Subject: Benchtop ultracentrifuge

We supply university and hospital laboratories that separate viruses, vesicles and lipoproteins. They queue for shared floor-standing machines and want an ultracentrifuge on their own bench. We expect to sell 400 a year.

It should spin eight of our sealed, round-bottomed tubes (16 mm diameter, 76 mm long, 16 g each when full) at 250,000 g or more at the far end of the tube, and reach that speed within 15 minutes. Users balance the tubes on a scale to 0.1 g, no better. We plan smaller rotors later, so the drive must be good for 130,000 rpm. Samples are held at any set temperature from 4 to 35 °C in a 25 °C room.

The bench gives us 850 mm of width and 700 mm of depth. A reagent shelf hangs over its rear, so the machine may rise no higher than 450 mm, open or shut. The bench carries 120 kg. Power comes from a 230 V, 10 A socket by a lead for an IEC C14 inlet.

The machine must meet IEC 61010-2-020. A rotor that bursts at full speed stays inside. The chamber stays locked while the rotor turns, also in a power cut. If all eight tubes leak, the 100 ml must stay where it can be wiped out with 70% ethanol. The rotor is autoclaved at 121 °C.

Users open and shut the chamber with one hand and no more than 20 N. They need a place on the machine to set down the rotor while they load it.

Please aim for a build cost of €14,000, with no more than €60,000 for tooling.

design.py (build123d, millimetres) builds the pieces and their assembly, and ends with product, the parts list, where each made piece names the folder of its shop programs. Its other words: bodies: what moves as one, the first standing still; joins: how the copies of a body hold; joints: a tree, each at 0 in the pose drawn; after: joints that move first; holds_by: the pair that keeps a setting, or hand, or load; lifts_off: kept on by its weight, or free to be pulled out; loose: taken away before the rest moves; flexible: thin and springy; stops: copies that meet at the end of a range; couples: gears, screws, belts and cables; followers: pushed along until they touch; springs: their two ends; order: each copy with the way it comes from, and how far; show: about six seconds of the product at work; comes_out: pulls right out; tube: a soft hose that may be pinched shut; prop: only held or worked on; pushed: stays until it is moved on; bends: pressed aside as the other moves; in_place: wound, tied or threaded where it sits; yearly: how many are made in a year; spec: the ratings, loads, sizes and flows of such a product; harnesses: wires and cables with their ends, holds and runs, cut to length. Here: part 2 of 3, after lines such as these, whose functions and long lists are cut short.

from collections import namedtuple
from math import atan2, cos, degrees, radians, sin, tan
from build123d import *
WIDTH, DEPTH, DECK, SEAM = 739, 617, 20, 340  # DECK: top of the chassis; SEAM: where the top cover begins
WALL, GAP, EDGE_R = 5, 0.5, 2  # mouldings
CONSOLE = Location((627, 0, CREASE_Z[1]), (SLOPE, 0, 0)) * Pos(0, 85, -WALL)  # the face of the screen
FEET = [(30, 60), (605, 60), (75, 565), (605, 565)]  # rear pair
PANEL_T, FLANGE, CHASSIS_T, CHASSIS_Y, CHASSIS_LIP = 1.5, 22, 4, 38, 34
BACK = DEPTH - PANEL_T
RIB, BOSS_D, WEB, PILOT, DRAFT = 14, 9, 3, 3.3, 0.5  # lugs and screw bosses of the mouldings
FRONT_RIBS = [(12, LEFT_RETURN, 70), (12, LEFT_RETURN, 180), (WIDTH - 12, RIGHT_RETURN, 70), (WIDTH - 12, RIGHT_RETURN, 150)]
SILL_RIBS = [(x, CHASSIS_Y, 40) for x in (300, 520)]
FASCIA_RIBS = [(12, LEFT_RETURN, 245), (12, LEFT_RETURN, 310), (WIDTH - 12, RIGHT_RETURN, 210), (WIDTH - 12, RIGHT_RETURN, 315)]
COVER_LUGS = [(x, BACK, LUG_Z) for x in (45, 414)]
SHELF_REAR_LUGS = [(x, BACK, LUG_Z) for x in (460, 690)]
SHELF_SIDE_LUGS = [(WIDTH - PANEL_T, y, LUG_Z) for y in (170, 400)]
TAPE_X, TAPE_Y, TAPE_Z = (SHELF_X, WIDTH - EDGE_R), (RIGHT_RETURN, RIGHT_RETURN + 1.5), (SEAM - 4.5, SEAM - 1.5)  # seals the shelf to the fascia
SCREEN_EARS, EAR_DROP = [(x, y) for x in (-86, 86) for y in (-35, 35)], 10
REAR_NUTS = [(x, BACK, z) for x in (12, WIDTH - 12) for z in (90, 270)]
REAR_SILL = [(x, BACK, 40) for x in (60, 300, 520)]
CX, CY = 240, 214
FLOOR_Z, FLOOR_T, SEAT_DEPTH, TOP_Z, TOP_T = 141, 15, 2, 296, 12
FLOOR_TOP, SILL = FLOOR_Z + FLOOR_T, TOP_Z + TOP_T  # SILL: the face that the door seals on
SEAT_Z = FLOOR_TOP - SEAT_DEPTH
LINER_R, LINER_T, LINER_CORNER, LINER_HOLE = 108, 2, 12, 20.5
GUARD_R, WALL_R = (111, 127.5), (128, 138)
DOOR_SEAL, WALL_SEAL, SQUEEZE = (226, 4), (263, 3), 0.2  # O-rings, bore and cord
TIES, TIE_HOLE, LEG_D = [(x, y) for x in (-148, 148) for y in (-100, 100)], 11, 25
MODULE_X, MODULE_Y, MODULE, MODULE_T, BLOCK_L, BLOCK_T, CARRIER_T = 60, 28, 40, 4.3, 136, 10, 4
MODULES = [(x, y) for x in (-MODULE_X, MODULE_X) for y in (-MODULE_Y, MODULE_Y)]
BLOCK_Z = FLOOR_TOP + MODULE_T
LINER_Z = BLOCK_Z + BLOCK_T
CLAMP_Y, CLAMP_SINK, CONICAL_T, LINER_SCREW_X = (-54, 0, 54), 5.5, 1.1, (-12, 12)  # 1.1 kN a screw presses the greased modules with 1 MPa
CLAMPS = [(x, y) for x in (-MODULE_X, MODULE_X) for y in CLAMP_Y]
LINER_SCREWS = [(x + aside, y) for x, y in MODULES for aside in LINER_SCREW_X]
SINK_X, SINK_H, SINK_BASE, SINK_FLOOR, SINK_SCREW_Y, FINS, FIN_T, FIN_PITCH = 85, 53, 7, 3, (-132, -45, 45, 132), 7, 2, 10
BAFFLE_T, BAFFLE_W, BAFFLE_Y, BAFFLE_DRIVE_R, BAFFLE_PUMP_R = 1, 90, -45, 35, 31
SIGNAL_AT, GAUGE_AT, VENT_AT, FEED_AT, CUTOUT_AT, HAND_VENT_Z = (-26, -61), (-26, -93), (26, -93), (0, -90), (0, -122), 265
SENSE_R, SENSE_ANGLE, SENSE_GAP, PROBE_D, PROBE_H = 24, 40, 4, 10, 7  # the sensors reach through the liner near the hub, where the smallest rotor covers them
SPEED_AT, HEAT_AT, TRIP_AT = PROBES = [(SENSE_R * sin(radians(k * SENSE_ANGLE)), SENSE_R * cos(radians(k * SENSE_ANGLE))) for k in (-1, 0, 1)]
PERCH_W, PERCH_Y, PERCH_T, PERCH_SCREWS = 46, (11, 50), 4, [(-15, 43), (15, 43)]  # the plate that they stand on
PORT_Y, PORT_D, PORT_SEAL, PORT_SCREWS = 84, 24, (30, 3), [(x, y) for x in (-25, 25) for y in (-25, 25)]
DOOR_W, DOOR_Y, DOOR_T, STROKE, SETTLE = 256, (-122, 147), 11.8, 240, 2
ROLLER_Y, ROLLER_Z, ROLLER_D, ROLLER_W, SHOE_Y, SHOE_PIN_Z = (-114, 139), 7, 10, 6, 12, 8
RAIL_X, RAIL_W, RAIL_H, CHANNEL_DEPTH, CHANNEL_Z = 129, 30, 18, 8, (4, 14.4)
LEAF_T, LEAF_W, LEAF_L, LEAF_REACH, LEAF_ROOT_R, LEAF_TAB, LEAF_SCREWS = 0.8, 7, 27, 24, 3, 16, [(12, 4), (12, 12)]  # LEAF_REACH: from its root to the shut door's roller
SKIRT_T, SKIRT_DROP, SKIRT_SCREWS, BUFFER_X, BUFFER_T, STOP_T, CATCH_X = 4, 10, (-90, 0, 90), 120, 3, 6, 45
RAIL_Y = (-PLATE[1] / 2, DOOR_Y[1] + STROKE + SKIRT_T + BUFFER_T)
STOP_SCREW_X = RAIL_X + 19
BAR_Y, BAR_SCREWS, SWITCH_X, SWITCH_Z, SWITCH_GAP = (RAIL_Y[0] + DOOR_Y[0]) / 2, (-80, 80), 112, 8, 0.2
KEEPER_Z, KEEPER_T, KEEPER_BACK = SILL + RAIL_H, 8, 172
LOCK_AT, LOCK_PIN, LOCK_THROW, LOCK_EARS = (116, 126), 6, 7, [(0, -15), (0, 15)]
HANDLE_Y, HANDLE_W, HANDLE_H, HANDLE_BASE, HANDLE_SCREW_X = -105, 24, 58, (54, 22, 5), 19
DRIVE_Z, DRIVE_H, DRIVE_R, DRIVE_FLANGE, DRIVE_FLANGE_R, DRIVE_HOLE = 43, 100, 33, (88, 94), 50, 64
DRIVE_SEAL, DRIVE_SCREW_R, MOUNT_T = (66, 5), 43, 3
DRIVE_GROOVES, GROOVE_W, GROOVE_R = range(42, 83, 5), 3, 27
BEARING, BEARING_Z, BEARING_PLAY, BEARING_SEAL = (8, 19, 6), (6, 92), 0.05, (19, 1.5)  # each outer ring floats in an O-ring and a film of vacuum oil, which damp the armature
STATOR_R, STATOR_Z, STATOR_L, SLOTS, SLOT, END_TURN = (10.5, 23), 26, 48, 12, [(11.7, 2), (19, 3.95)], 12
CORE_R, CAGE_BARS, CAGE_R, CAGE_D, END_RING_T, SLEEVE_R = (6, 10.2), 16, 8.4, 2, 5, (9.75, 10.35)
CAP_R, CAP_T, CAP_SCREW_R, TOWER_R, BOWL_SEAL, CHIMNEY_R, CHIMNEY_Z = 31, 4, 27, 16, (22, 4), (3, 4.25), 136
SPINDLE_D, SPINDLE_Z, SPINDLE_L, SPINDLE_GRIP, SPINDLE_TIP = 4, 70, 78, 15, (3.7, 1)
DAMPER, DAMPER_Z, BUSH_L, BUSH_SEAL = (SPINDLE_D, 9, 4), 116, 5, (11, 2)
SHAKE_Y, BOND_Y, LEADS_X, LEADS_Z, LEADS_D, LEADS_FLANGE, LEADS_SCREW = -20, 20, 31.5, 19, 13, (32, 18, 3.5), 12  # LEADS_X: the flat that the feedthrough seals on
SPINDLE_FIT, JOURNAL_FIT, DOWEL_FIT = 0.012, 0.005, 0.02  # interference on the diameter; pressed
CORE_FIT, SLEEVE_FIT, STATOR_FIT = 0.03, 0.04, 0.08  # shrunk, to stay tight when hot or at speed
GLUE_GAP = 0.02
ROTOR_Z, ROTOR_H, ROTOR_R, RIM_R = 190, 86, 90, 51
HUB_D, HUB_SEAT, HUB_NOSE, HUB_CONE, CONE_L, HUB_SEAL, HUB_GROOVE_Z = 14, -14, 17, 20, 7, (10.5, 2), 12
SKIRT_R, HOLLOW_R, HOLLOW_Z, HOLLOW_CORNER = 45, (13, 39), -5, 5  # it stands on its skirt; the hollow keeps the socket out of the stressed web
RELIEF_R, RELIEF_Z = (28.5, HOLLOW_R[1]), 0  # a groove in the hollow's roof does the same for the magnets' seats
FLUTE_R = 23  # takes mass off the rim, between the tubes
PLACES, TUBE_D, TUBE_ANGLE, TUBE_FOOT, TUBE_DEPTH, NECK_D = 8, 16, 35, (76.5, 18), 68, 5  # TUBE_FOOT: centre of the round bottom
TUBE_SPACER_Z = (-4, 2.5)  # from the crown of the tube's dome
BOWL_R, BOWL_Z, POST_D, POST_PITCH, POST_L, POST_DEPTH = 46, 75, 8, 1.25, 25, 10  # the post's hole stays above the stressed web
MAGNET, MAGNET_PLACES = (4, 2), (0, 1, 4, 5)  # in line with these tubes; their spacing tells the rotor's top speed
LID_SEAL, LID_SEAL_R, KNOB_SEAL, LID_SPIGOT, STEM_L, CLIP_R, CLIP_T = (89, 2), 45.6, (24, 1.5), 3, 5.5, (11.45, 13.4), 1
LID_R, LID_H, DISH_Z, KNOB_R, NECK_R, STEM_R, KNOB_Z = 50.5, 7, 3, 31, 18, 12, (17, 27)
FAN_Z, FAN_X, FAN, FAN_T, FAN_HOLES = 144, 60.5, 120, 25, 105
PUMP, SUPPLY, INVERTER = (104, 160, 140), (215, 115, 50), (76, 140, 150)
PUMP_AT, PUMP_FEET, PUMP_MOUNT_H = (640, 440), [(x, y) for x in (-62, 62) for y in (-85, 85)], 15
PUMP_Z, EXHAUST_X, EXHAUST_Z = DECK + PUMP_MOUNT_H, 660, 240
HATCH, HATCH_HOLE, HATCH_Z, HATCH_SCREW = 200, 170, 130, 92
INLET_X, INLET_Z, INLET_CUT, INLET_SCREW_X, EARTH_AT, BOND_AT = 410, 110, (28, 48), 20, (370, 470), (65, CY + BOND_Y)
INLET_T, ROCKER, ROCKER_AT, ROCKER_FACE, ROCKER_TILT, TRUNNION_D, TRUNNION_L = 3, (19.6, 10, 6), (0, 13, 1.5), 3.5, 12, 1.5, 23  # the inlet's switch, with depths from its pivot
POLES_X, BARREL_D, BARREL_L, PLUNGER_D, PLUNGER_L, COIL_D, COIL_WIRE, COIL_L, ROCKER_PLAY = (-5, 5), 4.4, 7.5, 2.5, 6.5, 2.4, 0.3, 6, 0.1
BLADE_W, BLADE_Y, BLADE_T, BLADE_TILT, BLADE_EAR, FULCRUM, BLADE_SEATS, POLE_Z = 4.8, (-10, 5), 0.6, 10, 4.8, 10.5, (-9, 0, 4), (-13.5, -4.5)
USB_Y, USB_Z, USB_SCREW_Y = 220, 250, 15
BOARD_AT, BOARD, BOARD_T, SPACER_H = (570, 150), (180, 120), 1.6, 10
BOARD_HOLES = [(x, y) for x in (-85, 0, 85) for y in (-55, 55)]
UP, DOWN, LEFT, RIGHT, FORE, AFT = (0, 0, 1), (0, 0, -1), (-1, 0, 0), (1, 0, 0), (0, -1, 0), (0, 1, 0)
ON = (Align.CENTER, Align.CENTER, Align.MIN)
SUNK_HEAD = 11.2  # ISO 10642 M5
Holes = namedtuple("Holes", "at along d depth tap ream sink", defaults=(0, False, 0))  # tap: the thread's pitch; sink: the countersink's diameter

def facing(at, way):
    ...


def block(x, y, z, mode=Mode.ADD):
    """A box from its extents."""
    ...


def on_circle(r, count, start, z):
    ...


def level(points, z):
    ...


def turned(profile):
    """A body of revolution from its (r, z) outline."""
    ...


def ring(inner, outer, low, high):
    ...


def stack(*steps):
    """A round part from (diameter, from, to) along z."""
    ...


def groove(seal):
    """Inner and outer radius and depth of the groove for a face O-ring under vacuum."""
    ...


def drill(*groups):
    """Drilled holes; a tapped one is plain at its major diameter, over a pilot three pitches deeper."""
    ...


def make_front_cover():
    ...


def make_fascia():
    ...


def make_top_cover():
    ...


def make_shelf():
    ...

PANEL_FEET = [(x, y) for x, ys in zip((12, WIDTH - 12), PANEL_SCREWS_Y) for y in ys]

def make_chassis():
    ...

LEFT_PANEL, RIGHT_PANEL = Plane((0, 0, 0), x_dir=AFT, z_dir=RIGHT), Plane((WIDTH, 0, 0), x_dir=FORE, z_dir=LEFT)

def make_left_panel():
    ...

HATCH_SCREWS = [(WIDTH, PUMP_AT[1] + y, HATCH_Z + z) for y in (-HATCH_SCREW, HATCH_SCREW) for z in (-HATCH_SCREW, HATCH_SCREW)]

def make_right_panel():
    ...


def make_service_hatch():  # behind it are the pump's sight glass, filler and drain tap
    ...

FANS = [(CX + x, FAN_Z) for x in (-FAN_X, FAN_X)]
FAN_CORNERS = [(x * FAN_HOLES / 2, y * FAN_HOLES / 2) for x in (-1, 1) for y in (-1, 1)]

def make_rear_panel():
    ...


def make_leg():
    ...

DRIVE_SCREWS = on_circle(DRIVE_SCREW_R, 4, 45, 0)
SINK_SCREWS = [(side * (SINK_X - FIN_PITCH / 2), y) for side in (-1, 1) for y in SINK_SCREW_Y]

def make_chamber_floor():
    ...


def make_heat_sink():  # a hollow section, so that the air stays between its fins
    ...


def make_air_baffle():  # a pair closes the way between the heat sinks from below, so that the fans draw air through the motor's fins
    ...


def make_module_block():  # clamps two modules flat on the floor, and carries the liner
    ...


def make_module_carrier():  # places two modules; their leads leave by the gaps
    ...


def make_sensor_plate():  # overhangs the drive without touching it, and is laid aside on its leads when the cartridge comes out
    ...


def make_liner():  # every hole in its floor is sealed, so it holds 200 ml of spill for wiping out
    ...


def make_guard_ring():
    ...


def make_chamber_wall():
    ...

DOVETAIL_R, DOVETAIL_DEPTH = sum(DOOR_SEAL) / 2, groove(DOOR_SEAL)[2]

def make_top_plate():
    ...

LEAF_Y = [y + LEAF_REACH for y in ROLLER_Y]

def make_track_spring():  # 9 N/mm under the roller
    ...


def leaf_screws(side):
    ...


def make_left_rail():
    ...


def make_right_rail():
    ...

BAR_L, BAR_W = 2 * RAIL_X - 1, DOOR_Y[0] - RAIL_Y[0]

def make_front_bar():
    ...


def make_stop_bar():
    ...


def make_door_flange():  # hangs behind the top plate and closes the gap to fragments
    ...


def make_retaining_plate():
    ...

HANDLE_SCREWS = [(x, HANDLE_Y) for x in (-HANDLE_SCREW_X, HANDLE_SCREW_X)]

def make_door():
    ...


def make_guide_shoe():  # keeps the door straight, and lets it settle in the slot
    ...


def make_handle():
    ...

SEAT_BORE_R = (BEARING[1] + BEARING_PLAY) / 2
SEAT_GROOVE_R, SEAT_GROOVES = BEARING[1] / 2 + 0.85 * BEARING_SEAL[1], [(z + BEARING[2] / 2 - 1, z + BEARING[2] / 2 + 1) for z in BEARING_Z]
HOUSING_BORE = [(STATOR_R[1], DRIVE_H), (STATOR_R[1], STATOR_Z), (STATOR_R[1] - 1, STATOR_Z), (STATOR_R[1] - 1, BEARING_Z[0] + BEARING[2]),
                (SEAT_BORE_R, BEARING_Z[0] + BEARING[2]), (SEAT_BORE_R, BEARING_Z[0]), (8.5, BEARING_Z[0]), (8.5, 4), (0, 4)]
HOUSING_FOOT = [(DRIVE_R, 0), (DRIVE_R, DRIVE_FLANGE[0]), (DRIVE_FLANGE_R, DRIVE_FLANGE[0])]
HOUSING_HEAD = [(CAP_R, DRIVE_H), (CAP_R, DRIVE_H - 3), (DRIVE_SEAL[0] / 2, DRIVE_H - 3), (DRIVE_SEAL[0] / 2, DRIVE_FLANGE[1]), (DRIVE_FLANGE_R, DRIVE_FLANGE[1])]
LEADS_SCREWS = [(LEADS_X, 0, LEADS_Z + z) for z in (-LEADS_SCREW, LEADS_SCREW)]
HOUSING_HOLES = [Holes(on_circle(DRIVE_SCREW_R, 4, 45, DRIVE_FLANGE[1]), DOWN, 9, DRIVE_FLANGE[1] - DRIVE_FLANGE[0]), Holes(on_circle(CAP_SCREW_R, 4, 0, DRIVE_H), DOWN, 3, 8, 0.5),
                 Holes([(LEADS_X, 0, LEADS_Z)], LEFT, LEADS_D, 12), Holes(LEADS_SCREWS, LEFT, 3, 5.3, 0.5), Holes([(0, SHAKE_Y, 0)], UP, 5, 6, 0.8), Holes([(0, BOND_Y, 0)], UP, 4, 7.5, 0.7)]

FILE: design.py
def make_drive_housing():
    with BuildPart() as p:
        add(turned([(0, 0), *HOUSING_FOOT, *HOUSING_HEAD[::-1], *HOUSING_BORE]))
        add(ring(SEAT_BORE_R - 1, SEAT_GROOVE_R, *SEAT_GROOVES[0]), mode=Mode.SUBTRACT)
        for z in DRIVE_GROOVES:
            add(ring(GROOVE_R, DRIVE_R, z, z + GROOVE_W), mode=Mode.SUBTRACT)
        block((LEADS_X, DRIVE_R), (-DRIVE_R, DRIVE_R), (0, 2 * LEADS_Z), Mode.SUBTRACT)
        drill(*HOUSING_HOLES)
    return p.part


def slots():
    (r0, w0), (r1, w1) = SLOT
    with BuildSketch() as s:
        with PolarLocations(0, SLOTS):
            Polygon((r0, -w0), (r1, -w1), (r1, w1), (r0, w0), align=None)
    return s.sketch


def slot_mouths():
    with BuildSketch() as s:
        with PolarLocations(STATOR_R[0] + 1, SLOTS):
            Rectangle(3, 1.4)
    return s.sketch


def make_stator():
    with BuildPart() as p:
        with BuildSketch():
            Circle(STATOR_R[1] + STATOR_FIT / 2)
            Circle(STATOR_R[0], mode=Mode.SUBTRACT)
            add([slots(), slot_mouths()], mode=Mode.SUBTRACT)
        extrude(amount=STATOR_L)
    return p.part


WINDING_R = 20.5


def make_winding():
    with BuildPart() as p:
        extrude(slots(), STATOR_L, dir=UP)
        for z in (-END_TURN, STATOR_L):
            add(ring(SLOT[0][0] - 0.5, WINDING_R, z, z + END_TURN))
    return p.part


CAP_Z, WAVE_T, BUSH_SEAT_R = BEARING_Z[1] - 3.5, 1, BUSH_SEAL[0] / 2 + 0.85 * BUSH_SEAL[1]
TOWER_Z = LINER_Z - DRIVE_Z - 0.85 * BOWL_SEAL[1]  # the O-ring on it seals under the liner; the chimney stands in the hub's bell, above any spill
CAP_FOOT = [(STATOR_R[1] - 0.02, CAP_Z), (STATOR_R[1] - 0.02, DRIVE_H), (CAP_R, DRIVE_H)]
CAP_HEAD = [(CHIMNEY_R[1], CHIMNEY_Z), (CHIMNEY_R[1], TOWER_Z + 2), (BOWL_SEAL[0] / 2, TOWER_Z + 2), (BOWL_SEAL[0] / 2, TOWER_Z), (TOWER_R, TOWER_Z), (TOWER_R, DRIVE_H + CAP_T), (CAP_R, DRIVE_H + CAP_T)]
CAP_SEAT = [(SEAT_BORE_R, CAP_Z), (SEAT_BORE_R, BEARING_Z[1] + BEARING[2] + WAVE_T), (BUSH_SEAT_R, BEARING_Z[1] + BEARING[2] + WAVE_T), (BUSH_SEAT_R, DAMPER_Z + BUSH_L + GAP),
            (CHIMNEY_R[0], DAMPER_Z + BUSH_L + GAP), (CHIMNEY_R[0], CHIMNEY_Z)]
CAP_HOLES = [Holes(on_circle(CAP_SCREW_R, 4, 0, DRIVE_H + CAP_T), DOWN, 3.4, CAP_T),
             Holes(on_circle(TOWER_R + 3, 2, 45, CAP_Z), UP, 3, DRIVE_H + CAP_T - CAP_Z)]  # the motor is pumped out under the liner, on its dry side


def make_bearing_cap():
    with BuildPart() as p:
        add(turned([*CAP_FOOT, *CAP_HEAD[::-1], *CAP_SEAT[::-1]]))
        add(ring(SEAT_BORE_R - 1, SEAT_GROOVE_R, *SEAT_GROOVES[1]), mode=Mode.SUBTRACT)
        drill(*CAP_HOLES)
    return p.part


SHAFT_Z, CAGE_Z = (BEARING_Z[0], BEARING_Z[1] + BEARING[2] + 2), (STATOR_Z - END_RING_T, STATOR_Z + STATOR_L + END_RING_T)
JOURNAL_R, SHOULDER_R, BODY_R, COLLAR_R = (BEARING[0] + JOURNAL_FIT) / 2, 5.5, CORE_R[0] + CORE_FIT / 2, 7
SHAFT_FOOT = [(JOURNAL_R, SHAFT_Z[0]), (JOURNAL_R, BEARING_Z[0] + BEARING[2]), (SHOULDER_R, BEARING_Z[0] + BEARING[2]), (SHOULDER_R, CAGE_Z[0] - 4), (COLLAR_R, CAGE_Z[0] - 4)]
SHAFT_HEAD = [(JOURNAL_R, SHAFT_Z[1]), (JOURNAL_R, BEARING_Z[1]), (SHOULDER_R, BEARING_Z[1]), (SHOULDER_R, CAGE_Z[1]), (BODY_R, CAGE_Z[1]), (BODY_R, CAGE_Z[0]), (COLLAR_R, CAGE_Z[0])]
SHAFT_RELIEF = Holes([(0, 0, SHAFT_Z[1])], DOWN, SPINDLE_D + 1, SHAFT_Z[1] - SPINDLE_Z - SPINDLE_GRIP)


def socket(at, along, depth):
    """A reamed hole for the spindle, whose tip stops on the flat floor."""
    drill(Holes([at], along, SPINDLE_D - 0.2, depth), Holes([at], along, SPINDLE_D, depth - SPINDLE_TIP[1] + 0.2))


def make_armature_shaft():
    with BuildPart() as p:
        add(turned([(0, SHAFT_Z[0]), *SHAFT_FOOT, *SHAFT_HEAD[::-1], (0, SHAFT_Z[1])]))
        drill(SHAFT_RELIEF)
        socket((0, 0, SHAFT_Z[1]), DOWN, SHAFT_Z[1] - SPINDLE_Z)
    return p.part


CAGE = on_circle(CAGE_R, CAGE_BARS, 0, 0)
END_RING_R, END_RING_HOLES = (CORE_R[0] + 0.2, SLEEVE_R[0] + SLEEVE_FIT / 2), [Holes(CAGE, UP, CAGE_D + 0.05, END_RING_T)]


def make_armature_core():  # laminated, with a copper cage: the slip heat of a run-up, which the vacuum keeps in, warms it by 40 K
    with BuildPart() as p:
        add(ring(*CORE_R, 0, STATOR_L))
        drill(Holes(CAGE, UP, CAGE_D + 0.1, STATOR_L))
    return p.part


def make_cage_bar():
    with BuildPart() as p:
        Cylinder(CAGE_D / 2, CAGE_Z[1] - CAGE_Z[0], align=ON)
    return p.part


def make_end_ring():
    with BuildPart() as p:
        add(ring(*END_RING_R, 0, END_RING_T))
        drill(*END_RING_HOLES)
    return p.part


SLEEVE_LEAD = (0.3, 0.6)  # inside for the end ring, outside for the stator's bore
SLEEVE_BORE = [(SLEEVE_R[0], 0), (SLEEVE_R[0], END_RING_T - SLEEVE_LEAD[1]), (SLEEVE_R[0] + SLEEVE_LEAD[0], END_RING_T)]
SLEEVE_RIM = [(SLEEVE_R[1] - SLEEVE_LEAD[0], 0), (SLEEVE_R[1], SLEEVE_LEAD[1]), (SLEEVE_R[1], END_RING_T)]


def make_cage_sleeve():  # holds an end ring, which the braze leaves soft, together at top speed
    return turned([*SLEEVE_RIM, *SLEEVE_BORE[::-1]])


DAMPER_TOP = DAMPER_Z + DAMPER[2] - SPINDLE_Z
SPINDLE_STEPS = [(SPINDLE_TIP[0], 0, SPINDLE_TIP[1]), (SPINDLE_D + SPINDLE_FIT, SPINDLE_TIP[1], SPINDLE_GRIP), (SPINDLE_D + JOURNAL_FIT, SPINDLE_GRIP, DAMPER_TOP),
                 (SPINDLE_D - GLUE_GAP, DAMPER_TOP, SPINDLE_L - SPINDLE_TIP[1]), (SPINDLE_TIP[0], SPINDLE_L - SPINDLE_TIP[1], SPINDLE_L)]


def make_spindle():
    return stack(*SPINDLE_STEPS)


BUSH_R, BUSH_GROOVE = BUSH_SEAT_R - GAP, (BUSH_L / 2 - 1.3, BUSH_L / 2 + 1.3)
BUSH_BORE = [((DAMPER[1] + GLUE_GAP) / 2, 0), ((DAMPER[1] + GLUE_GAP) / 2, DAMPER[2]), (3.7, DAMPER[2]), (3.7, BUSH_L)]


def make_damper_bush():  # rides on the spindle by a ball bearing, and floats in its O-ring, which damps the whirl at 580 rpm
    with BuildPart() as p:
        add(turned([*BUSH_BORE, (BUSH_R, BUSH_L), (BUSH_R, 0)]))
        add(ring(BUSH_SEAL[0] / 2, BUSH_R, *BUSH_GROOVE), mode=Mode.SUBTRACT)
    return p.part


HUB_Z, HUB_R, HUB_FOOT, CONE_R = ROTOR_Z + HUB_SEAT, HUB_D / 2 - 0.02, -1, HUB_D / 2 + CONE_L * tan(radians(HUB_CONE))
HUB_HEAD = [(HUB_R - 1, HUB_NOSE), (HUB_R, HUB_NOSE - 1.2), (HUB_R, (CONE_R - HUB_R) / tan(radians(HUB_CONE))), (CONE_R, 0), (CONE_R, HUB_FOOT)]
HUB_GROOVE, HUB_SOCKET = (HUB_GROOVE_Z - 1.3, HUB_GROOVE_Z + 1.3), DRIVE_Z + SPINDLE_Z + SPINDLE_L - HUB_Z
HUB_BELL, HUB_VENT = Holes([(0, 0, HUB_FOOT)], UP, 2 * CHIMNEY_R[1] + 3, 5), Holes([(0, 0, HUB_SOCKET)], UP, 1.5, HUB_NOSE - HUB_SOCKET)


def make_hub():  # the cone centres and drives the rotor at any angle; at speed the O-ring flies half into the rotor's groove, and locks it on
    with BuildPart() as p:
        add(turned([(0, HUB_FOOT), *HUB_HEAD[::-1], (0, HUB_NOSE)]))
        add(ring(HUB_SEAL[0] / 2, HUB_R, *HUB_GROOVE), mode=Mode.SUBTRACT)
        drill(HUB_BELL, HUB_VENT)
        socket((0, 0, 0), UP, HUB_SOCKET)
    return p.part


# Rotor
LID_SEAT_Z, LATCH_Z = ROTOR_H - LID_SEAL[1] * (1 - SQUEEZE), HUB_SEAT + HUB_GROOVE_Z
ROTOR_FOOT = [(SKIRT_R, HUB_SEAT), (SKIRT_R, -10), (58, 0), (72, 0), (ROTOR_R, 14.5), (ROTOR_R, 24)]
ROTOR_HEAD = [(RIM_R, ROTOR_H), (RIM_R, ROTOR_H - 6), (69, 51), (ROTOR_R, 24)]
ROTOR_BOWL = [(BOWL_R + 2.5, ROTOR_H), (BOWL_R + 2.5, LID_SEAT_Z), (BOWL_R, LID_SEAT_Z), (BOWL_R, 82.5), (35, BOWL_Z)]
ROTOR_SOCKET = [(CONE_R, HUB_SEAT), (HUB_D / 2, HUB_SEAT + CONE_L), (HUB_D / 2, HUB_SEAT + HUB_NOSE + GAP)]
ROTOR_RAMP = [(HUB_D / 2, LATCH_Z - 1.5), (HUB_D / 2 + 0.25, LATCH_Z - 0.8)]  # at rest the O-ring slips out over it
ROTOR_GROOVE = (HUB_D / 2 + 1.2, LATCH_Z - 0.8, LATCH_Z + 2)
CAVITIES = [Rot(Z=360 * (k + 0.5) / PLACES) * Location((TUBE_FOOT[0], 0, TUBE_FOOT[1]), (0, -TUBE_ANGLE, 0)) for k in range(PLACES)]
CAVITY_D = TUBE_D + 0.2
POST_HOLE = Holes([(0, 0, BOWL_Z)], DOWN, POST_D, POST_DEPTH + 2, POST_PITCH)
SOCKET_PILOT = Holes([(0, 0, HUB_SEAT)], UP, HUB_D - 1, HUB_NOSE + 1)
MAGNET_HOLES = Holes([on_circle(SENSE_R, PLACES, 180 / PLACES, HOLLOW_Z)[k] for k in MAGNET_PLACES], UP, MAGNET[0] + 0.1, MAGNET[1])


def make_rotor():
    with BuildPart() as p:
        add(turned([*ROTOR_FOOT, *ROTOR_HEAD[-2::-1], *ROTOR_BOWL, (0, BOWL_Z), (0, ROTOR_SOCKET[-1][1]), *ROTOR_SOCKET[::-1]]))
        with BuildSketch(Plane.XZ):
            for (inner, outer), roof in ((HOLLOW_R, HOLLOW_Z), (RELIEF_R, RELIEF_Z)):
                with Locations((inner, roof)):
                    RectangleRounded(outer - inner, ROTOR_H, HOLLOW_CORNER, align=(Align.MIN, Align.MAX))
        revolve(axis=Axis.Z, mode=Mode.SUBTRACT)
        add([ring(HUB_D / 2 - 1, *ROTOR_GROOVE), turned([*ROTOR_RAMP, (ROTOR_RAMP[0][0], ROTOR_RAMP[1][1])])], mode=Mode.SUBTRACT)
        with PolarLocations(ROTOR_R, PLACES):
            Cylinder(FLUTE_R, ROTOR_H, align=ON, mode=Mode.SUBTRACT)
        with Locations(*CAVITIES):
            Sphere(CAVITY_D / 2, mode=Mode.SUBTRACT)
            Cylinder(CAVITY_D / 2, TUBE_DEPTH + 10, align=ON, mode=Mode.SUBTRACT)
        drill(POST_HOLE, SOCKET_PILOT, MAGNET_HOLES)
    return p.part


def make_tube_spacer():  # backs the dome of a sealed tube
    with BuildPart() as p:
        with BuildSketch(Plane.XY.offset(TUBE_SPACER_Z[1])):
            Circle(TUBE_D / 2)
        extrude(amount=TUBE_SPACER_Z[0] - TUBE_SPACER_Z[1], taper=DRAFT)
        with Locations((0, 0, -TUBE_D / 2)):
            Sphere(TUBE_D / 2, mode=Mode.SUBTRACT)
        Cylinder(NECK_D / 2 + 0.2, TUBE_D, mode=Mode.SUBTRACT)
    return p.part


LID_FOOT = [(BOWL_R - 0.1, -LID_SPIGOT), (BOWL_R - 0.1, 0), (LID_R, 0)]
LID_GROOVE = (LID_SEAL_R, -LID_SEAL[1], 0)  # the O-ring is stretched 2.5% into it, and stays behind the lip
KNOB_SEAT = (groove(KNOB_SEAL)[1], DISH_Z - groove(KNOB_SEAL)[2])
LID_DISH = [(44, LID_H), (36, DISH_Z), (KNOB_SEAT[0], DISH_Z), KNOB_SEAT, (STEM_R, KNOB_SEAT[1]), (STEM_R, -LID_SPIGOT)]


def make_rotor_lid():
    with BuildPart() as p:
        add(turned([*LID_FOOT, (LID_R, LID_H - 1), (LID_R - 1, LID_H), *LID_DISH]))
        add(ring(LID_GROOVE[0], BOWL_R, *LID_GROOVE[1:]), mode=Mode.SUBTRACT)
    return p.part


KNOB_FOOT = [(STEM_R - 0.04, -STEM_L), (STEM_R - 0.04, DISH_Z), (NECK_R, DISH_Z), (NECK_R, KNOB_Z[0]), (KNOB_R - 1, KNOB_Z[0]), (KNOB_R, KNOB_Z[0] + 1)]
KNOB_HEAD = [(KNOB_R - 1, KNOB_Z[1]), (KNOB_R, KNOB_Z[1] - 1)]
KNOB_HOLE, CLIP_GROOVE = Holes([(0, 0, -STEM_L)], UP, POST_D, 14, POST_PITCH), (-LID_SPIGOT - CLIP_T - 0.1, -LID_SPIGOT)


def make_lid_knob():  # turns in the lid, on anodised and greased faces, so that the large O-ring is only pressed
    with BuildPart() as p:
        add(turned([(0, -STEM_L), *KNOB_FOOT, *KNOB_HEAD[::-1], (0, KNOB_Z[1])]))
        add(ring(CLIP_R[0], STEM_R, *CLIP_GROOVE), mode=Mode.SUBTRACT)
        drill(KNOB_HOLE)
    return p.part


def make_control_board():
    with BuildPart() as p:
        Box(*BOARD, BOARD_T, align=ON)
        drill(Holes(level(BOARD_HOLES, 0), UP, 3.2, BOARD_T))
    return p.part


# Bought parts
def screw(d, length, head, height):
    with BuildPart() as p:
        add(stack((d, -length, 0), (head, 0, height)))
        fillet(edges().group_by(Axis.Z)[-1], min(height / 2, 1))
        with BuildSketch(Plane.XY.offset(height)):
            RegularPolygon(0.35 * d, 6, major_radius=False)
        extrude(amount=-height / 2, mode=Mode.SUBTRACT)
    return p.part


def cap_screw(d, length):
    return screw(d, length, {3: 5.5, 4: 7, 5: 8.5, 6: 10, 8: 13, 10: 16}[d], d)


def button_screw(d, length):
    return screw(d, length, 1.9 * d, 0.55 * d)


def sunk_screw(d, length):
    with BuildPart() as p:
        add(turned([(0, 0), (SUNK_HEAD / 2, 0), (d / 2, (d - SUNK_HEAD) / 2), (d / 2, -length), (0, -length)]))
        with BuildSketch():
            RegularPolygon(0.3 * d, 6, major_radius=False)
        extrude(amount=-2, mode=Mode.SUBTRACT)
    return p.part


def o_ring(bore, cord):
    return Torus((bore + cord) / 2, cord / 2)


def ball_bearing(bore, outside, width):
    pitch, gap = (bore + outside) / 4, (outside - bore) / 11
    balls = Pos(Z=width / 2) * Torus(pitch, 1.5 * gap)
    return ring(bore / 2, pitch - gap, 0, width) + balls, ring(pitch + gap, outside / 2, 0, width) - balls


def foot():
    with BuildPart() as p:
        add(stack((50, 3, 11)))
        fillet(edges().filter_by(GeomType.CIRCLE), 3.5)
        add(stack((42, 0, 3), (10, 11, 40)))
        with BuildSketch(Plane.XY.offset(11)):
            RegularPolygon(9.5, 6, major_radius=False)
        extrude(amount=DECK - CHASSIS_T - 11)
    return p.part


def touchscreen():
    with BuildPart() as p:
        block((-78, 78), (-58, 58), (-16, 0))
        block((-92, 92), (-42, 42), (-EAR_DROP - 2, -EAR_DROP))
        drill(Holes(level(SCREEN_EARS, -EAR_DROP), DOWN, 4.5, 2))
    return p.part


def fan():
    with BuildPart() as p:
        with BuildSketch():
            RectangleRounded(FAN, FAN, 5)
            Circle(FAN / 2 - 3, mode=Mode.SUBTRACT)
            Circle(21)
        extrude(amount=FAN_T)
        with BuildSketch():
            with PolarLocations(FAN / 3 - 1, 4, 45):
                Rectangle(FAN / 3, 5)
        extrude(amount=3)
        drill(Holes(level(FAN_CORNERS, 0), UP, 4.4, FAN_T))
    return p.part


def footed(x, y, height, feet, hole):
    """A boxed unit on a base plate."""
    with BuildPart() as p:
        Box(2 * feet[-1][0] + 14, 2 * feet[-1][1] + 14, 2, align=ON)
        Box(x, y, height, align=ON)
        drill(Holes(level(feet, 0), UP, hole, 2))
    return p.part


PUMP_INLET, PUMP_OUTLET = (-66, -60, 120), (20, -10, 188)


def roughing_pump():
    with BuildPart() as p:
        add(footed(*PUMP, PUMP_FEET, 5.5))
        with Locations(facing((0, 80, 75), AFT)):  # motor
            Cylinder(48, 80, align=ON)
        with Locations(facing(PUMP_INLET, RIGHT)):
            Cylinder(15, 14, align=ON)
        with Locations((20, -45, PUMP[2])):  # oil mist filter
            Cylinder(22, 60, align=ON)
        with Locations(facing(PUMP_OUTLET, FORE)):
            Cylinder(5, 20, align=ON)
        with Locations((35, 20, PUMP[2])):  # filler
            Cylinder(10, 10, align=ON)
        with Locations(facing((PUMP[0] / 2, 0, 60), RIGHT)):  # sight glass
            Cylinder(12, 4, align=ON)
        with Locations(facing((PUMP[0] / 2, 0, 22), RIGHT)):  # drain tap
            Cylinder(6, 20, align=ON)
    return p.part


JET_FLANGE_T, JET_OUTLET = 5, (42, -12, -78)


def diffusion_pump():
    inner, outer, depth = groove(PORT_SEAL)
    with BuildPart() as p:
        block((-31, 31), (-31, 31), (-JET_FLANGE_T, 0))
        add(stack((36, -88, -JET_FLANGE_T), (46, -110, -88), *[(58, z, z + 2) for z in range(-66, -15, 8)]))
        with Locations(facing(JET_OUTLET, LEFT)):
            Cylinder(5, JET_OUTLET[0] - 4, align=ON)
        add(ring(inner, outer, -depth, 0), mode=Mode.SUBTRACT)
        drill(Holes([(0, 0, 0)], DOWN, PORT_D, 88), Holes([JET_OUTLET], LEFT, 7, JET_OUTLET[0] - 2), Holes(level(PORT_SCREWS, 0), DOWN, 4.5, JET_FLANGE_T))
    return p.part


def motor_feedthrough():
    """Faces +z."""
    with BuildPart() as p:
        Box(*LEADS_FLANGE, align=ON)
        add(stack((4, WINDING_R - LEADS_X, 0), (LEADS_D - 0.2, -4, 0), (16, 0, 14)))
        drill(Holes([(x, 0, 0) for x in (-LEADS_SCREW, LEADS_SCREW)], UP, 3.4, LEADS_FLANGE[2]))
    return p.part


# The inlet's switch: in each pole a sprung plunger slides along a see-saw blade, and tips it as it passes the fulcrum
ROCKER_WELL = ROCKER[1] / 2 / cos(radians(ROCKER_TILT)) + (INLET_T - ROCKER_AT[2]) * tan(radians(ROCKER_TILT))  # its rim stops the rocker
PLUNGER_LEAN = radians(ROCKER_TILT + BLADE_TILT)
COIL_Z = PLUNGER_L - PLUNGER_D / 2 - (FULCRUM * cos(radians(BLADE_TILT)) - BLADE_T - PLUNGER_D / 2) / cos(PLUNGER_LEAN)
BLADE_EAR_Y = BARREL_L * sin(PLUNGER_LEAN) + BARREL_D / 2 * cos(PLUNGER_LEAN) - FULCRUM * sin(radians(BLADE_TILT))


def mains_rocker():
    with BuildPart() as p:
        with Locations((0, 0, ROCKER_FACE - ROCKER[2])):
            Box(*ROCKER, align=ON)
        Cylinder(TRUNNION_D / 2, TRUNNION_L, rotation=(0, 90, 0))
        with Locations(*[(x, 0, -BARREL_L) for x in POLES_X]):
            Cylinder(BARREL_D / 2, BARREL_L, align=ON)
            Cylinder((PLUNGER_D + ROCKER_PLAY) / 2, BARREL_L + COIL_Z + COIL_L, align=ON, mode=Mode.SUBTRACT)
    return p.part


def rocker_plunger():
    with BuildPart() as p:
        with Locations((0, 0, PLUNGER_D / 2 - PLUNGER_L)):
            Cylinder(PLUNGER_D / 2, PLUNGER_L - PLUNGER_D / 2, align=ON)
            Sphere(PLUNGER_D / 2)
    return p.part


def contact_blade():  # opens 3 mm; by its ears the rocker forces a stuck contact apart
    with BuildPart() as p:
        across = (-BLADE_W / 2, BLADE_W / 2)
        block(across, BLADE_Y, (0, BLADE_T))
        for side in (-1, 1):
            block(across, (side * BLADE_EAR_Y, side * (BLADE_EAR_Y + BLADE_T)), (0, BLADE_EAR))
    return p.part


def mains_inlet():
    """Faces +z; the socket is IEC 60320 C14."""
    with BuildPart() as p:
        Box(2 * INLET_SCREW_X + 10, INLET_CUT[1] + 6, INLET_T, align=ON)
        block((-13.8, 13.8), (-23.8, 23.8), (-45, 0))
        block((-12.2, 12.2), (-20, -4), (-14, INLET_T), Mode.SUBTRACT)
        with Locations(ROCKER_AT):
            block((-10, 10), (-ROCKER_WELL, ROCKER_WELL), (POLE_Z[1], INLET_T), Mode.SUBTRACT)
            with Locations(*[(x, sum(BLADE_Y) / 2, sum(POLE_Z) / 2) for x in POLES_X]):  # a cell for each pole keeps its blade in place
                Box(BLADE_W + 2 * ROCKER_PLAY, BLADE_Y[1] - BLADE_Y[0] + 2 * ROCKER_PLAY, POLE_Z[1] - POLE_Z[0], mode=Mode.SUBTRACT)
            Cylinder((TRUNNION_D + ROCKER_PLAY) / 2, TRUNNION_L + GAP, rotation=(0, 90, 0), mode=Mode.SUBTRACT)
        with BuildSketch(*[Plane.YZ.offset(x) for x in POLES_X]):
            with Locations(ROCKER_AT[1:]):
                for y in BLADE_SEATS:
                    Polygon((y - 1, POLE_Z[0]), (y + 1, POLE_Z[0]), (y, -FULCRUM - abs(y) * tan(radians(BLADE_TILT))), align=None)
        extrude(amount=BLADE_W / 2, both=True)
        for x, y, top in ((-7, -14, -2), (7, -14, -2), (0, -10, 1)):
            block((x - 1, x + 1), (y - 2, y + 2), (-14, top))
        drill(Holes([(x, 0, 0) for x in (-INLET_SCREW_X, INLET_SCREW_X)], UP, 3.4, INLET_T))
    return p.part


def usb_socket():
    """Faces +z; USB type A."""
    with BuildPart() as p:
        block((-20, 20), (-6, 6), (-8, 0))
        block((-9, 9), (-6, 6), (-30, 0))
        block((-6.25, 6.25), (-2.6, 2.6), (-9, 0), Mode.SUBTRACT)
        drill(Holes([(x, 0, 0) for x in (-USB_SCREW_Y, USB_SCREW_Y)], DOWN, 3, 8))
    return p.part


def spacer():
    with BuildPart() as p:
        add(stack((3, -6, 0), (6, 0, SPACER_H)))
        drill(Holes([(0, 0, SPACER_H)], DOWN, 3, 7))
    return p.part


def lock_solenoid():
    with BuildPart() as p:
        Box(20, 38, 2, align=ON)
        Cylinder(10, 18, align=ON)
        drill(Holes([(0, 0, 0)], UP, LOCK_PIN + 0.1, 18), Holes(level(LOCK_EARS, 0), UP, 3.4, 2))
    return p.part


def hex_nut(d, flats, height):
    with BuildPart() as p:
        with BuildSketch():
            RegularPolygon(flats / 2, 6, major_radius=False)
            Circle(d / 2, mode=Mode.SUBTRACT)
        extrude(amount=height)
    return p.part


def tie_mount():
    with BuildPart() as p:
        Box(19, 19, 1.5, align=ON)
        Box(9, 9, 4.5, align=ON)
        block((-2, 2), (-5, 5), (1.5, 3.2), Mode.SUBTRACT)
    return p.part


def probe():
    """A sensor that is screwed into the sensor plate, and ends in the rotor's hollow."""
    return stack((5, -PERCH_T, 0), (PROBE_D, 0, PROBE_H), (6.5, PROBE_H, ROTOR_Z + HOLLOW_Z - SENSE_GAP - FLOOR_TOP - PERCH_T))


def floor_feedthrough():
    return stack((18, -18, 0), (12, 0, FLOOR_T), (9, FLOOR_T, FLOOR_T + 9))


def sample_tube():
    with BuildPart() as p:
        with Locations((0, 0, -TUBE_D / 2)):
            Cylinder(TUBE_D / 2, TUBE_DEPTH + TUBE_D / 2, align=ON)
        fillet(edges().filter_by(GeomType.CIRCLE), TUBE_D / 2 - 0.01)
        add(stack((NECK_D, TUBE_DEPTH - 1, TUBE_DEPTH + 8)))
    return p.part


def on_axis(z, x=0, y=0):
    return Pos(CX + x, CY + y, z)


def in_groove(seal, floor, way=1):
    """The place of an O-ring that lies on the floor of its groove."""
    return on_axis(floor + way * seal[1] * (1 - SQUEEZE) / 2)


DOOR = on_axis(SILL + SETTLE, y=STROKE)
DRIVE, ROTOR, LID = on_axis(DRIVE_Z), on_axis(ROTOR_Z), on_axis(ROTOR_Z + ROTOR_H)
ROLLERS = [DOOR * facing((side * DOOR_W / 2, y, ROLLER_Z), (side, 0, 0)) for side in (-1, 1) for y in ROLLER_Y]
INLET = Plane((INLET_X, DEPTH, INLET_Z), x_dir=LEFT, z_dir=AFT).location
SWITCH = INLET * Location(ROCKER_AT, (-ROCKER_TILT, 0, 0))
COILS = [SWITCH * Pos(x, 0, COIL_Z) for x in POLES_X]
BLADES = [INLET * Pos(ROCKER_AT) * Location((x, 0, -FULCRUM), (BLADE_TILT, 0, 0)) for x in POLES_X]
MOUNT_Z = DRIVE_Z + DRIVE_FLANGE[0] - MOUNT_T
MOUNTS = [on_axis(MOUNT_Z, x, y) for x, y, _ in DRIVE_SCREWS]
LOCK, HAND_VENT = on_axis(KEEPER_Z + KEEPER_T, *LOCK_AT), facing((CX, CY + WALL_R[1], HAND_VENT_Z), AFT)
PERCH = on_axis(FLOOR_TOP + PERCH_T)
BLOCK_ENDS = [on_axis(BLOCK_Z + BLOCK_T / 2, x, -BLOCK_L / 2) * Rot(X=90) for x in (-MODULE_X, MODULE_X)]
BONDS = [DRIVE * facing((0, BOND_Y, 0), DOWN), Pos(*BOND_AT, DECK)]
EXHAUST = facing((EXHAUST_X, DEPTH, EXHAUST_Z), AFT)
BOARD_Z, PIN_Z = DECK + SPACER_H, SILL + SETTLE + DOOR_T + 1 - KEEPER_Z - KEEPER_T

if __name__ == "__main__":
    tapping, deck_screw = screw(4.2, 13, 8, 3.5), button_screw(4, 6)
    leg, sink, module_block, shoe, leaf = make_leg(), make_heat_sink(), make_module_block(), make_guide_shoe(), make_track_spring()
    cage_bar, tube, tube_spacer, clinch_nut = make_cage_bar(), sample_tube(), make_tube_spacer(), stack((5.4, -0.9, 0), (7.9, 0, 2)) - stack((4, -1, 2))
    (inner_ring, outer_ring), (damper_inner, damper_outer) = ball_bearing(*BEARING), ball_bearing(*DAMPER)
    assembly = Compound(children=[
        Pos(Z=DECK - CHASSIS_T) * make_chassis(),  # Chassis-1
        *[Pos(*at, DECK) * (stack((14, -3, 0), (17.4, 0, 6.7)) - stack((10, -3, 6.7))) for at in FEET],  # Foot nut
        *[Pos(at) * foot() for at in FEET],  # Foot
        LEFT_PANEL.location * make_left_panel(),  # Left panel-1
        RIGHT_PANEL.location * make_right_panel(),  # Right panel-1
        Location((0, DEPTH, 0), (90, 0, 0)) * make_rear_panel(),  # Rear panel-1
        Location() * make_front_cover(),  # Front cover-1
        Location() * make_fascia(),  # Fascia-1
        Location() * make_shelf(),  # Shelf-1
        Pos(TAPE_X[0], TAPE_Y[0], TAPE_Z[0]) * Box(*[b - a for a, b in (TAPE_X, TAPE_Y, TAPE_Z)], align=Align.MIN),  # Shelf seal-1
        Location() * make_top_cover(),  # Top cover-1
        CONSOLE * touchscreen(),  # Touchscreen-1
        *[CONSOLE * facing((x, y, -EAR_DROP - 2), DOWN) * tapping for x, y in SCREEN_EARS],  # Screen screw
        *[Pos(x, y, DECK + PANEL_T) * deck_screw for x, y in PANEL_FEET],  # Panel screw
        *[facing((x, y + PANEL_T, z), AFT) * tapping for x, y, z in FRONT_RIBS + FASCIA_RIBS],  # Front screw
        *[facing((x, y + CHASSIS_T, z), AFT) * tapping for x, y, z in SILL_RIBS],  # Sill screw

        *[facing((x, y - PANEL_T, z), FORE) * clinch_nut for x, y, z in REAR_NUTS],  # Clinch nut
        *[facing((x - PANEL_T, y, z), LEFT) * clinch_nut for x, y, z in HATCH_SCREWS],  # Hatch nut
        facing((WIDTH, PUMP_AT[1], HATCH_Z), RIGHT) * make_service_hatch(),  # Service hatch-1
        *[facing((x + PANEL_T, y, z), RIGHT) * deck_screw for x, y, z in HATCH_SCREWS],  # Hatch screw
        *[facing((x, DEPTH, z), AFT) * deck_screw for x, _, z in REAR_NUTS + REAR_SILL],  # Rear screw
        *[facing((x, DEPTH, z), AFT) * tapping for x, _, z in COVER_LUGS + SHELF_REAR_LUGS],  # Lug screw
        *[facing((WIDTH, y, z), RIGHT) * tapping for _, y, z in SHELF_SIDE_LUGS],  # Shelf screw
        *[on_axis(DECK, *at) * leg for at in TIES],  # Leg
        *[on_axis(DECK - CHASSIS_T, *at) * Rot(X=180) * cap_screw(8, 20) for at in TIES],  # Leg screw
        on_axis(FLOOR_Z) * make_chamber_floor(),  # Chamber floor-1
        *[on_axis(FLOOR_Z) * Rot(Z=turn) * Pos(X=SINK_X) * sink for turn in (180, 0)],  # Heat sink
        *[on_axis(FLOOR_Z - SINK_H - BAFFLE_T / 2) * Rot(Y=turn) * Pos(Z=-BAFFLE_T / 2) * make_air_baffle() for turn in (180, 0)],  # Air baffle
        *[on_axis(FLOOR_Z - SINK_H - BAFFLE_T, *at) * Rot(X=180) * cap_screw(4, 60) for at in SINK_SCREWS],  # Sink screw
        *[on_axis(FLOOR_TOP) * Rot(Z=turn) * Pos(X=MODULE_X) * make_module_carrier() for turn in (180, 0)],  # Module carrier
        *[on_axis(FLOOR_TOP, *at) * Box(MODULE, MODULE, MODULE_T, align=ON) for at in MODULES],  # Peltier module
        *[on_axis(BLOCK_Z, x) * module_block for x in (-MODULE_X, MODULE_X)],  # Module block
        *[on_axis(LINER_Z - CLAMP_SINK, *at) * ring(2.15, 4.5, 0, CONICAL_T) for at in CLAMPS],  # Clamp washer
        *[on_axis(LINER_Z - CLAMP_SINK + CONICAL_T, *at) * cap_screw(4, 16) for at in CLAMPS],  # Clamp screw
        BLOCK_ENDS[0] * stack((4, -4, 0), (7, 0, 8)),  # Liner sensor-1
        BLOCK_ENDS[1] * stack((4, -4, 0), (9, 0, 8)),  # Liner cut-out-1
        on_axis(LINER_Z) * make_liner(),  # Liner-1
        *[on_axis(LINER_Z, *at) * (stack((13, -1.5, 0), (9, 0, LINER_T), (13, LINER_T, LINER_T + 1.5)) - stack((6.2, -2, 4))) for at in PROBES],  # Liner grommet
        *[on_axis(LINER_Z + LINER_T, *at) * ring(2.15, 4.5, 0, 0.8) for at in LINER_SCREWS],  # Liner washer
        *[on_axis(LINER_Z + LINER_T + 0.8, *at) * button_screw(4, 10) for at in LINER_SCREWS],  # Liner screw
        on_axis(SEAT_Z) * make_guard_ring(),  # Guard ring-1
        on_axis(SEAT_Z) * make_chamber_wall(),  # Chamber wall-1
        HAND_VENT * stack((10, -8, 1), (14, 1, 26)),  # Hand vent-1
        HAND_VENT * (stack((14, 26, 34)) + Pos(Z=30) * Box(30, 5, 8)),  # Vent knob-1
        *[in_groove(WALL_SEAL, z, way) * o_ring(*WALL_SEAL) for z, way in ((SEAT_Z, -1), (TOP_Z, 1))],  # Wall O-ring
        on_axis(TOP_Z) * make_top_plate(),  # Top plate-1
        on_axis(SILL - DOVETAIL_DEPTH + DOOR_SEAL[1] / 2) * o_ring(*DOOR_SEAL),  # Door O-ring-1
        on_axis(SILL, -RAIL_X) * make_left_rail(),  # Left rail-1
        on_axis(SILL, RAIL_X) * make_right_rail(),  # Right rail-1
        *[on_axis(SILL + CHANNEL_Z[0] - LEAF_T / 2, y=y) * Rot(Y=turn) * Pos(RAIL_X, 0, -LEAF_T / 2) * leaf for turn in (180, 0) for y in LEAF_Y],  # Track spring
        *[on_axis(SILL - LEAF_T, side * RAIL_X) * facing(at, DOWN) * button_screw(3, 6) for side in (-1, 1) for at in leaf_screws(side)],  # Track screw
        on_axis(SILL, y=BAR_Y) * make_front_bar(),  # Front bar-1
        on_axis(KEEPER_Z) * make_retaining_plate(),  # Retaining plate-1
        *[on_axis(KEEPER_Z + KEEPER_T, *at) * cap_screw(10, 220) for at in TIES],  # Tie bolt
        *[on_axis(KEEPER_Z + KEEPER_T, x, BAR_Y) * cap_screw(6, 35) for x in BAR_SCREWS],  # Bar screw
        on_axis(SILL + RAIL_H / 2, y=RAIL_Y[1] + STOP_T) * Rot(X=90) * make_stop_bar(),  # Stop bar-1
        *[on_axis(SILL + RAIL_H / 2, x, RAIL_Y[1] + STOP_T) * Rot(X=-90) * sunk_screw(5, 12) for x in (-STOP_SCREW_X, STOP_SCREW_X)],  # Stop screw
        *[on_axis(SILL + RAIL_H / 2, x, RAIL_Y[1]) * Rot(X=-90) * stack((10, -BUFFER_T, 0)) for x in (-BUFFER_X, BUFFER_X)],  # Buffer
        on_axis(SILL + RAIL_H / 2, CATCH_X, RAIL_Y[1]) * Rot(X=90) * stack((15, 0, 1)),  # Door magnet-1
        DOOR * make_door(),  # Door-1
        DOOR * Location((0, DOOR_Y[1] + SKIRT_T, 2), (90, 0, 0)) * make_door_flange(),  # Door flange-1
        *[DOOR * facing((x, DOOR_Y[1] + SKIRT_T, 6), AFT) * sunk_screw(5, 12) for x in SKIRT_SCREWS],  # Flange screw
        DOOR * Pos(0, HANDLE_Y, DOOR_T) * make_handle(),  # Handle-1
        *[DOOR * Pos(x, y, DOOR_T + HANDLE_BASE[2]) * button_screw(3, 10) for x, y in HANDLE_SCREWS],  # Handle screw
        *[at * stack((5, -7.5, 0), (7.7, 0, 1), (6, 1, ROLLER_W + 1)) for at in ROLLERS],  # Roller stud
        *[at * ring(3, ROLLER_D / 2, 1, ROLLER_W + 1) for at in ROLLERS],  # Roller
        *[on_axis(SILL + CHANNEL_Z[0], side * (DOOR_W / 2 + 4.5), STROKE + SHOE_Y) * shoe for side in (-1, 1)],  # Guide shoe
        *[DOOR * facing((side * (DOOR_W / 2 - 8), SHOE_Y, SHOE_PIN_Z), (side, 0, 0)) * stack((3, 0, 16)) for side in (-1, 1)],  # Shoe pin
        LOCK * lock_solenoid(),  # Lock solenoid-1
        *[LOCK * Pos(*at, 2) * button_screw(3, 8) for at in LOCK_EARS],  # Lock screw
        LOCK * stack((LOCK_PIN, PIN_Z, 18 + LOCK_THROW), (10, 18 + LOCK_THROW, 28)),  # Lock pin-1
        on_axis(SILL + SWITCH_Z, SWITCH_X, RAIL_Y[0]) * Rot(X=90) * stack((8, SWITCH_GAP - BAR_W, 10), (14, 0, 4)),  # Door switch-1
        DRIVE * make_drive_housing(),  # Drive housing-1
        DRIVE * Pos(Z=STATOR_Z) * make_stator(),  # Stator-1
        DRIVE * Pos(Z=STATOR_Z) * make_winding(),  # Winding-1
        DRIVE * make_bearing_cap(),  # Bearing cap-1
        *[DRIVE * Pos(at) * cap_screw(3, 10) for at in on_circle(CAP_SCREW_R, 4, 0, DRIVE_H + CAP_T)],  # Cap screw
        DRIVE * make_armature_shaft(),  # Armature shaft-1
        DRIVE * Pos(Z=STATOR_Z) * make_armature_core(),  # Armature core-1
        *[DRIVE * Pos(x, y, CAGE_Z[0]) * cage_bar for x, y, _ in CAGE],  # Cage bar
        *[DRIVE * Pos(Z=z) * make_end_ring() for z in (CAGE_Z[0], CAGE_Z[1] - END_RING_T)],  # End ring
        *[DRIVE * facing((0, 0, z), way) * make_cage_sleeve() for z, way in zip(CAGE_Z, (UP, DOWN))],  # Cage sleeve
        *[DRIVE * Pos(Z=z) * inner_ring for z in BEARING_Z],  # Inner ring
        *[DRIVE * Pos(Z=z) * outer_ring for z in BEARING_Z],  # Outer ring
        *[DRIVE * Pos(Z=z + BEARING[2] / 2) * o_ring(*BEARING_SEAL) for z in BEARING_Z],  # Bearing O-ring
        DRIVE * Pos(Z=BEARING_Z[1] + BEARING[2]) * ring(7.5, 9.3, 0, WAVE_T),  # Wave washer-1
        DRIVE * Pos(Z=SPINDLE_Z) * make_spindle(),  # Spindle-1
        DRIVE * Pos(Z=DAMPER_Z) * damper_inner,  # Damper inner ring-1
        DRIVE * Pos(Z=DAMPER_Z) * damper_outer,  # Damper outer ring-1
        DRIVE * Pos(Z=DAMPER_Z) * make_damper_bush(),  # Damper bush-1
        DRIVE * Pos(Z=DAMPER_Z + BUSH_L / 2) * o_ring(*BUSH_SEAL),  # Damper O-ring-1
        on_axis((DRIVE_Z + TOWER_Z + LINER_Z) / 2) * o_ring(*BOWL_SEAL),  # Liner O-ring-1
        on_axis(HUB_Z) * make_hub(),  # Hub-1
        on_axis(HUB_Z + HUB_GROOVE_Z) * o_ring(*HUB_SEAL),  # Hub O-ring-1
        in_groove(DRIVE_SEAL, FLOOR_Z, -1) * o_ring(*DRIVE_SEAL),  # Drive O-ring-1
        *[at * (stack((14, 0, MOUNT_T), (9, MOUNT_T, MOUNT_T + 5)) - stack((6.5, 0, MOUNT_T + 5))) for at in MOUNTS],  # Drive mount
        *[at * ring(2.65, 3.25, 0, FLOOR_Z - MOUNT_Z) for at in MOUNTS],  # Mount sleeve
        *[at * ring(2.65, 7.5, -1.2, 0) for at in MOUNTS],  # Mount washer
        *[at * Pos(Z=-1.2) * Rot(X=180) * cap_screw(5, 20) for at in MOUNTS],  # Mount screw
        DRIVE * Plane((LEADS_X, 0, LEADS_Z), x_dir=UP, z_dir=RIGHT).location * motor_feedthrough(),  # Motor feedthrough-1
        *[DRIVE * facing((x + LEADS_FLANGE[2], y, z), RIGHT) * cap_screw(3, 8) for x, y, z in LEADS_SCREWS],  # Feedthrough screw
        *[at * ring(2.15, 4, 0, 0.8) for at in BONDS],  # Bond washer
        *[at * Pos(Z=1.6) * button_screw(4, 8) for at in BONDS],  # Bond screw
        DRIVE * Pos(Y=SHAKE_Y) * stack((5, 0, 5), (16, -14, 0)),  # Imbalance sensor-1
        on_axis(FLOOR_TOP) * make_sensor_plate(),  # Sensor plate-1
        *[PERCH * Pos(at) * button_screw(4, 10) for at in PERCH_SCREWS],  # Plate screw
        PERCH * Pos(SPEED_AT) * probe(),  # Speed sensor-1
        PERCH * Pos(TRIP_AT) * probe(),  # Overspeed sensor-1
        PERCH * Pos(HEAT_AT) * probe(),  # Temperature sensor-1
        on_axis(FLOOR_Z, *SIGNAL_AT) * floor_feedthrough(),  # Signal feedthrough-1
        on_axis(FLOOR_Z, *GAUGE_AT) * stack((22, -40, 0), (10, 0, 9)),  # Vacuum gauge-1
        on_axis(FLOOR_Z, *VENT_AT) * stack((22, -36, 0), (10, 0, 9)),  # Vent valve-1
        on_axis(FLOOR_Z, *FEED_AT) * floor_feedthrough(),  # Module feedthrough-1
        on_axis(FLOOR_Z, *CUTOUT_AT) * stack((16, -12, 0), (4, 0, 5.5)),  # Thermal cut-out-1
        on_axis(FLOOR_Z, y=PORT_Y) * diffusion_pump(),  # Diffusion pump-1
        Pos(Y=PORT_Y) * in_groove(PORT_SEAL, FLOOR_Z, -1) * o_ring(*PORT_SEAL),  # Port O-ring-1
        *[on_axis(FLOOR_Z - JET_FLANGE_T, x, PORT_Y + y) * Rot(X=180) * cap_screw(4, 10) for x, y in PORT_SCREWS],  # Port screw
        ROTOR * make_rotor(),  # Rotor-1
        *[ROTOR * Pos(at) * stack((MAGNET[0], 0, MAGNET[1])) for at in MAGNET_HOLES.at],  # Speed magnet
        ROTOR * Pos(Z=BOWL_Z - POST_DEPTH + POST_L) * stack((POST_D, -POST_L, 0)),  # Rotor post-1
        *[ROTOR * at * Pos(Z=-0.1) * tube for at in CAVITIES],  # Sample tube
        *[ROTOR * at * Pos(Z=TUBE_DEPTH - 0.1) * tube_spacer for at in CAVITIES],  # Tube spacer
        LID * make_rotor_lid(),  # Rotor lid-1
        LID * make_lid_knob(),  # Lid knob-1
        LID * Pos(Z=CLIP_GROOVE[0]) * (ring(*CLIP_R, 0, CLIP_T) - Pos(X=STEM_R) * Box(5, 2, 4)),  # Knob clip-1
        in_groove(KNOB_SEAL, ROTOR_Z + ROTOR_H + KNOB_SEAT[1]) * o_ring(*KNOB_SEAL),  # Knob O-ring-1
        in_groove(LID_SEAL, ROTOR_Z + ROTOR_H, -1) * o_ring(2 * LID_SEAL_R, LID_SEAL[1]),  # Lid O-ring-1
        *[facing((x, BACK, z), FORE) * fan() for x, z in FANS],  # Fan
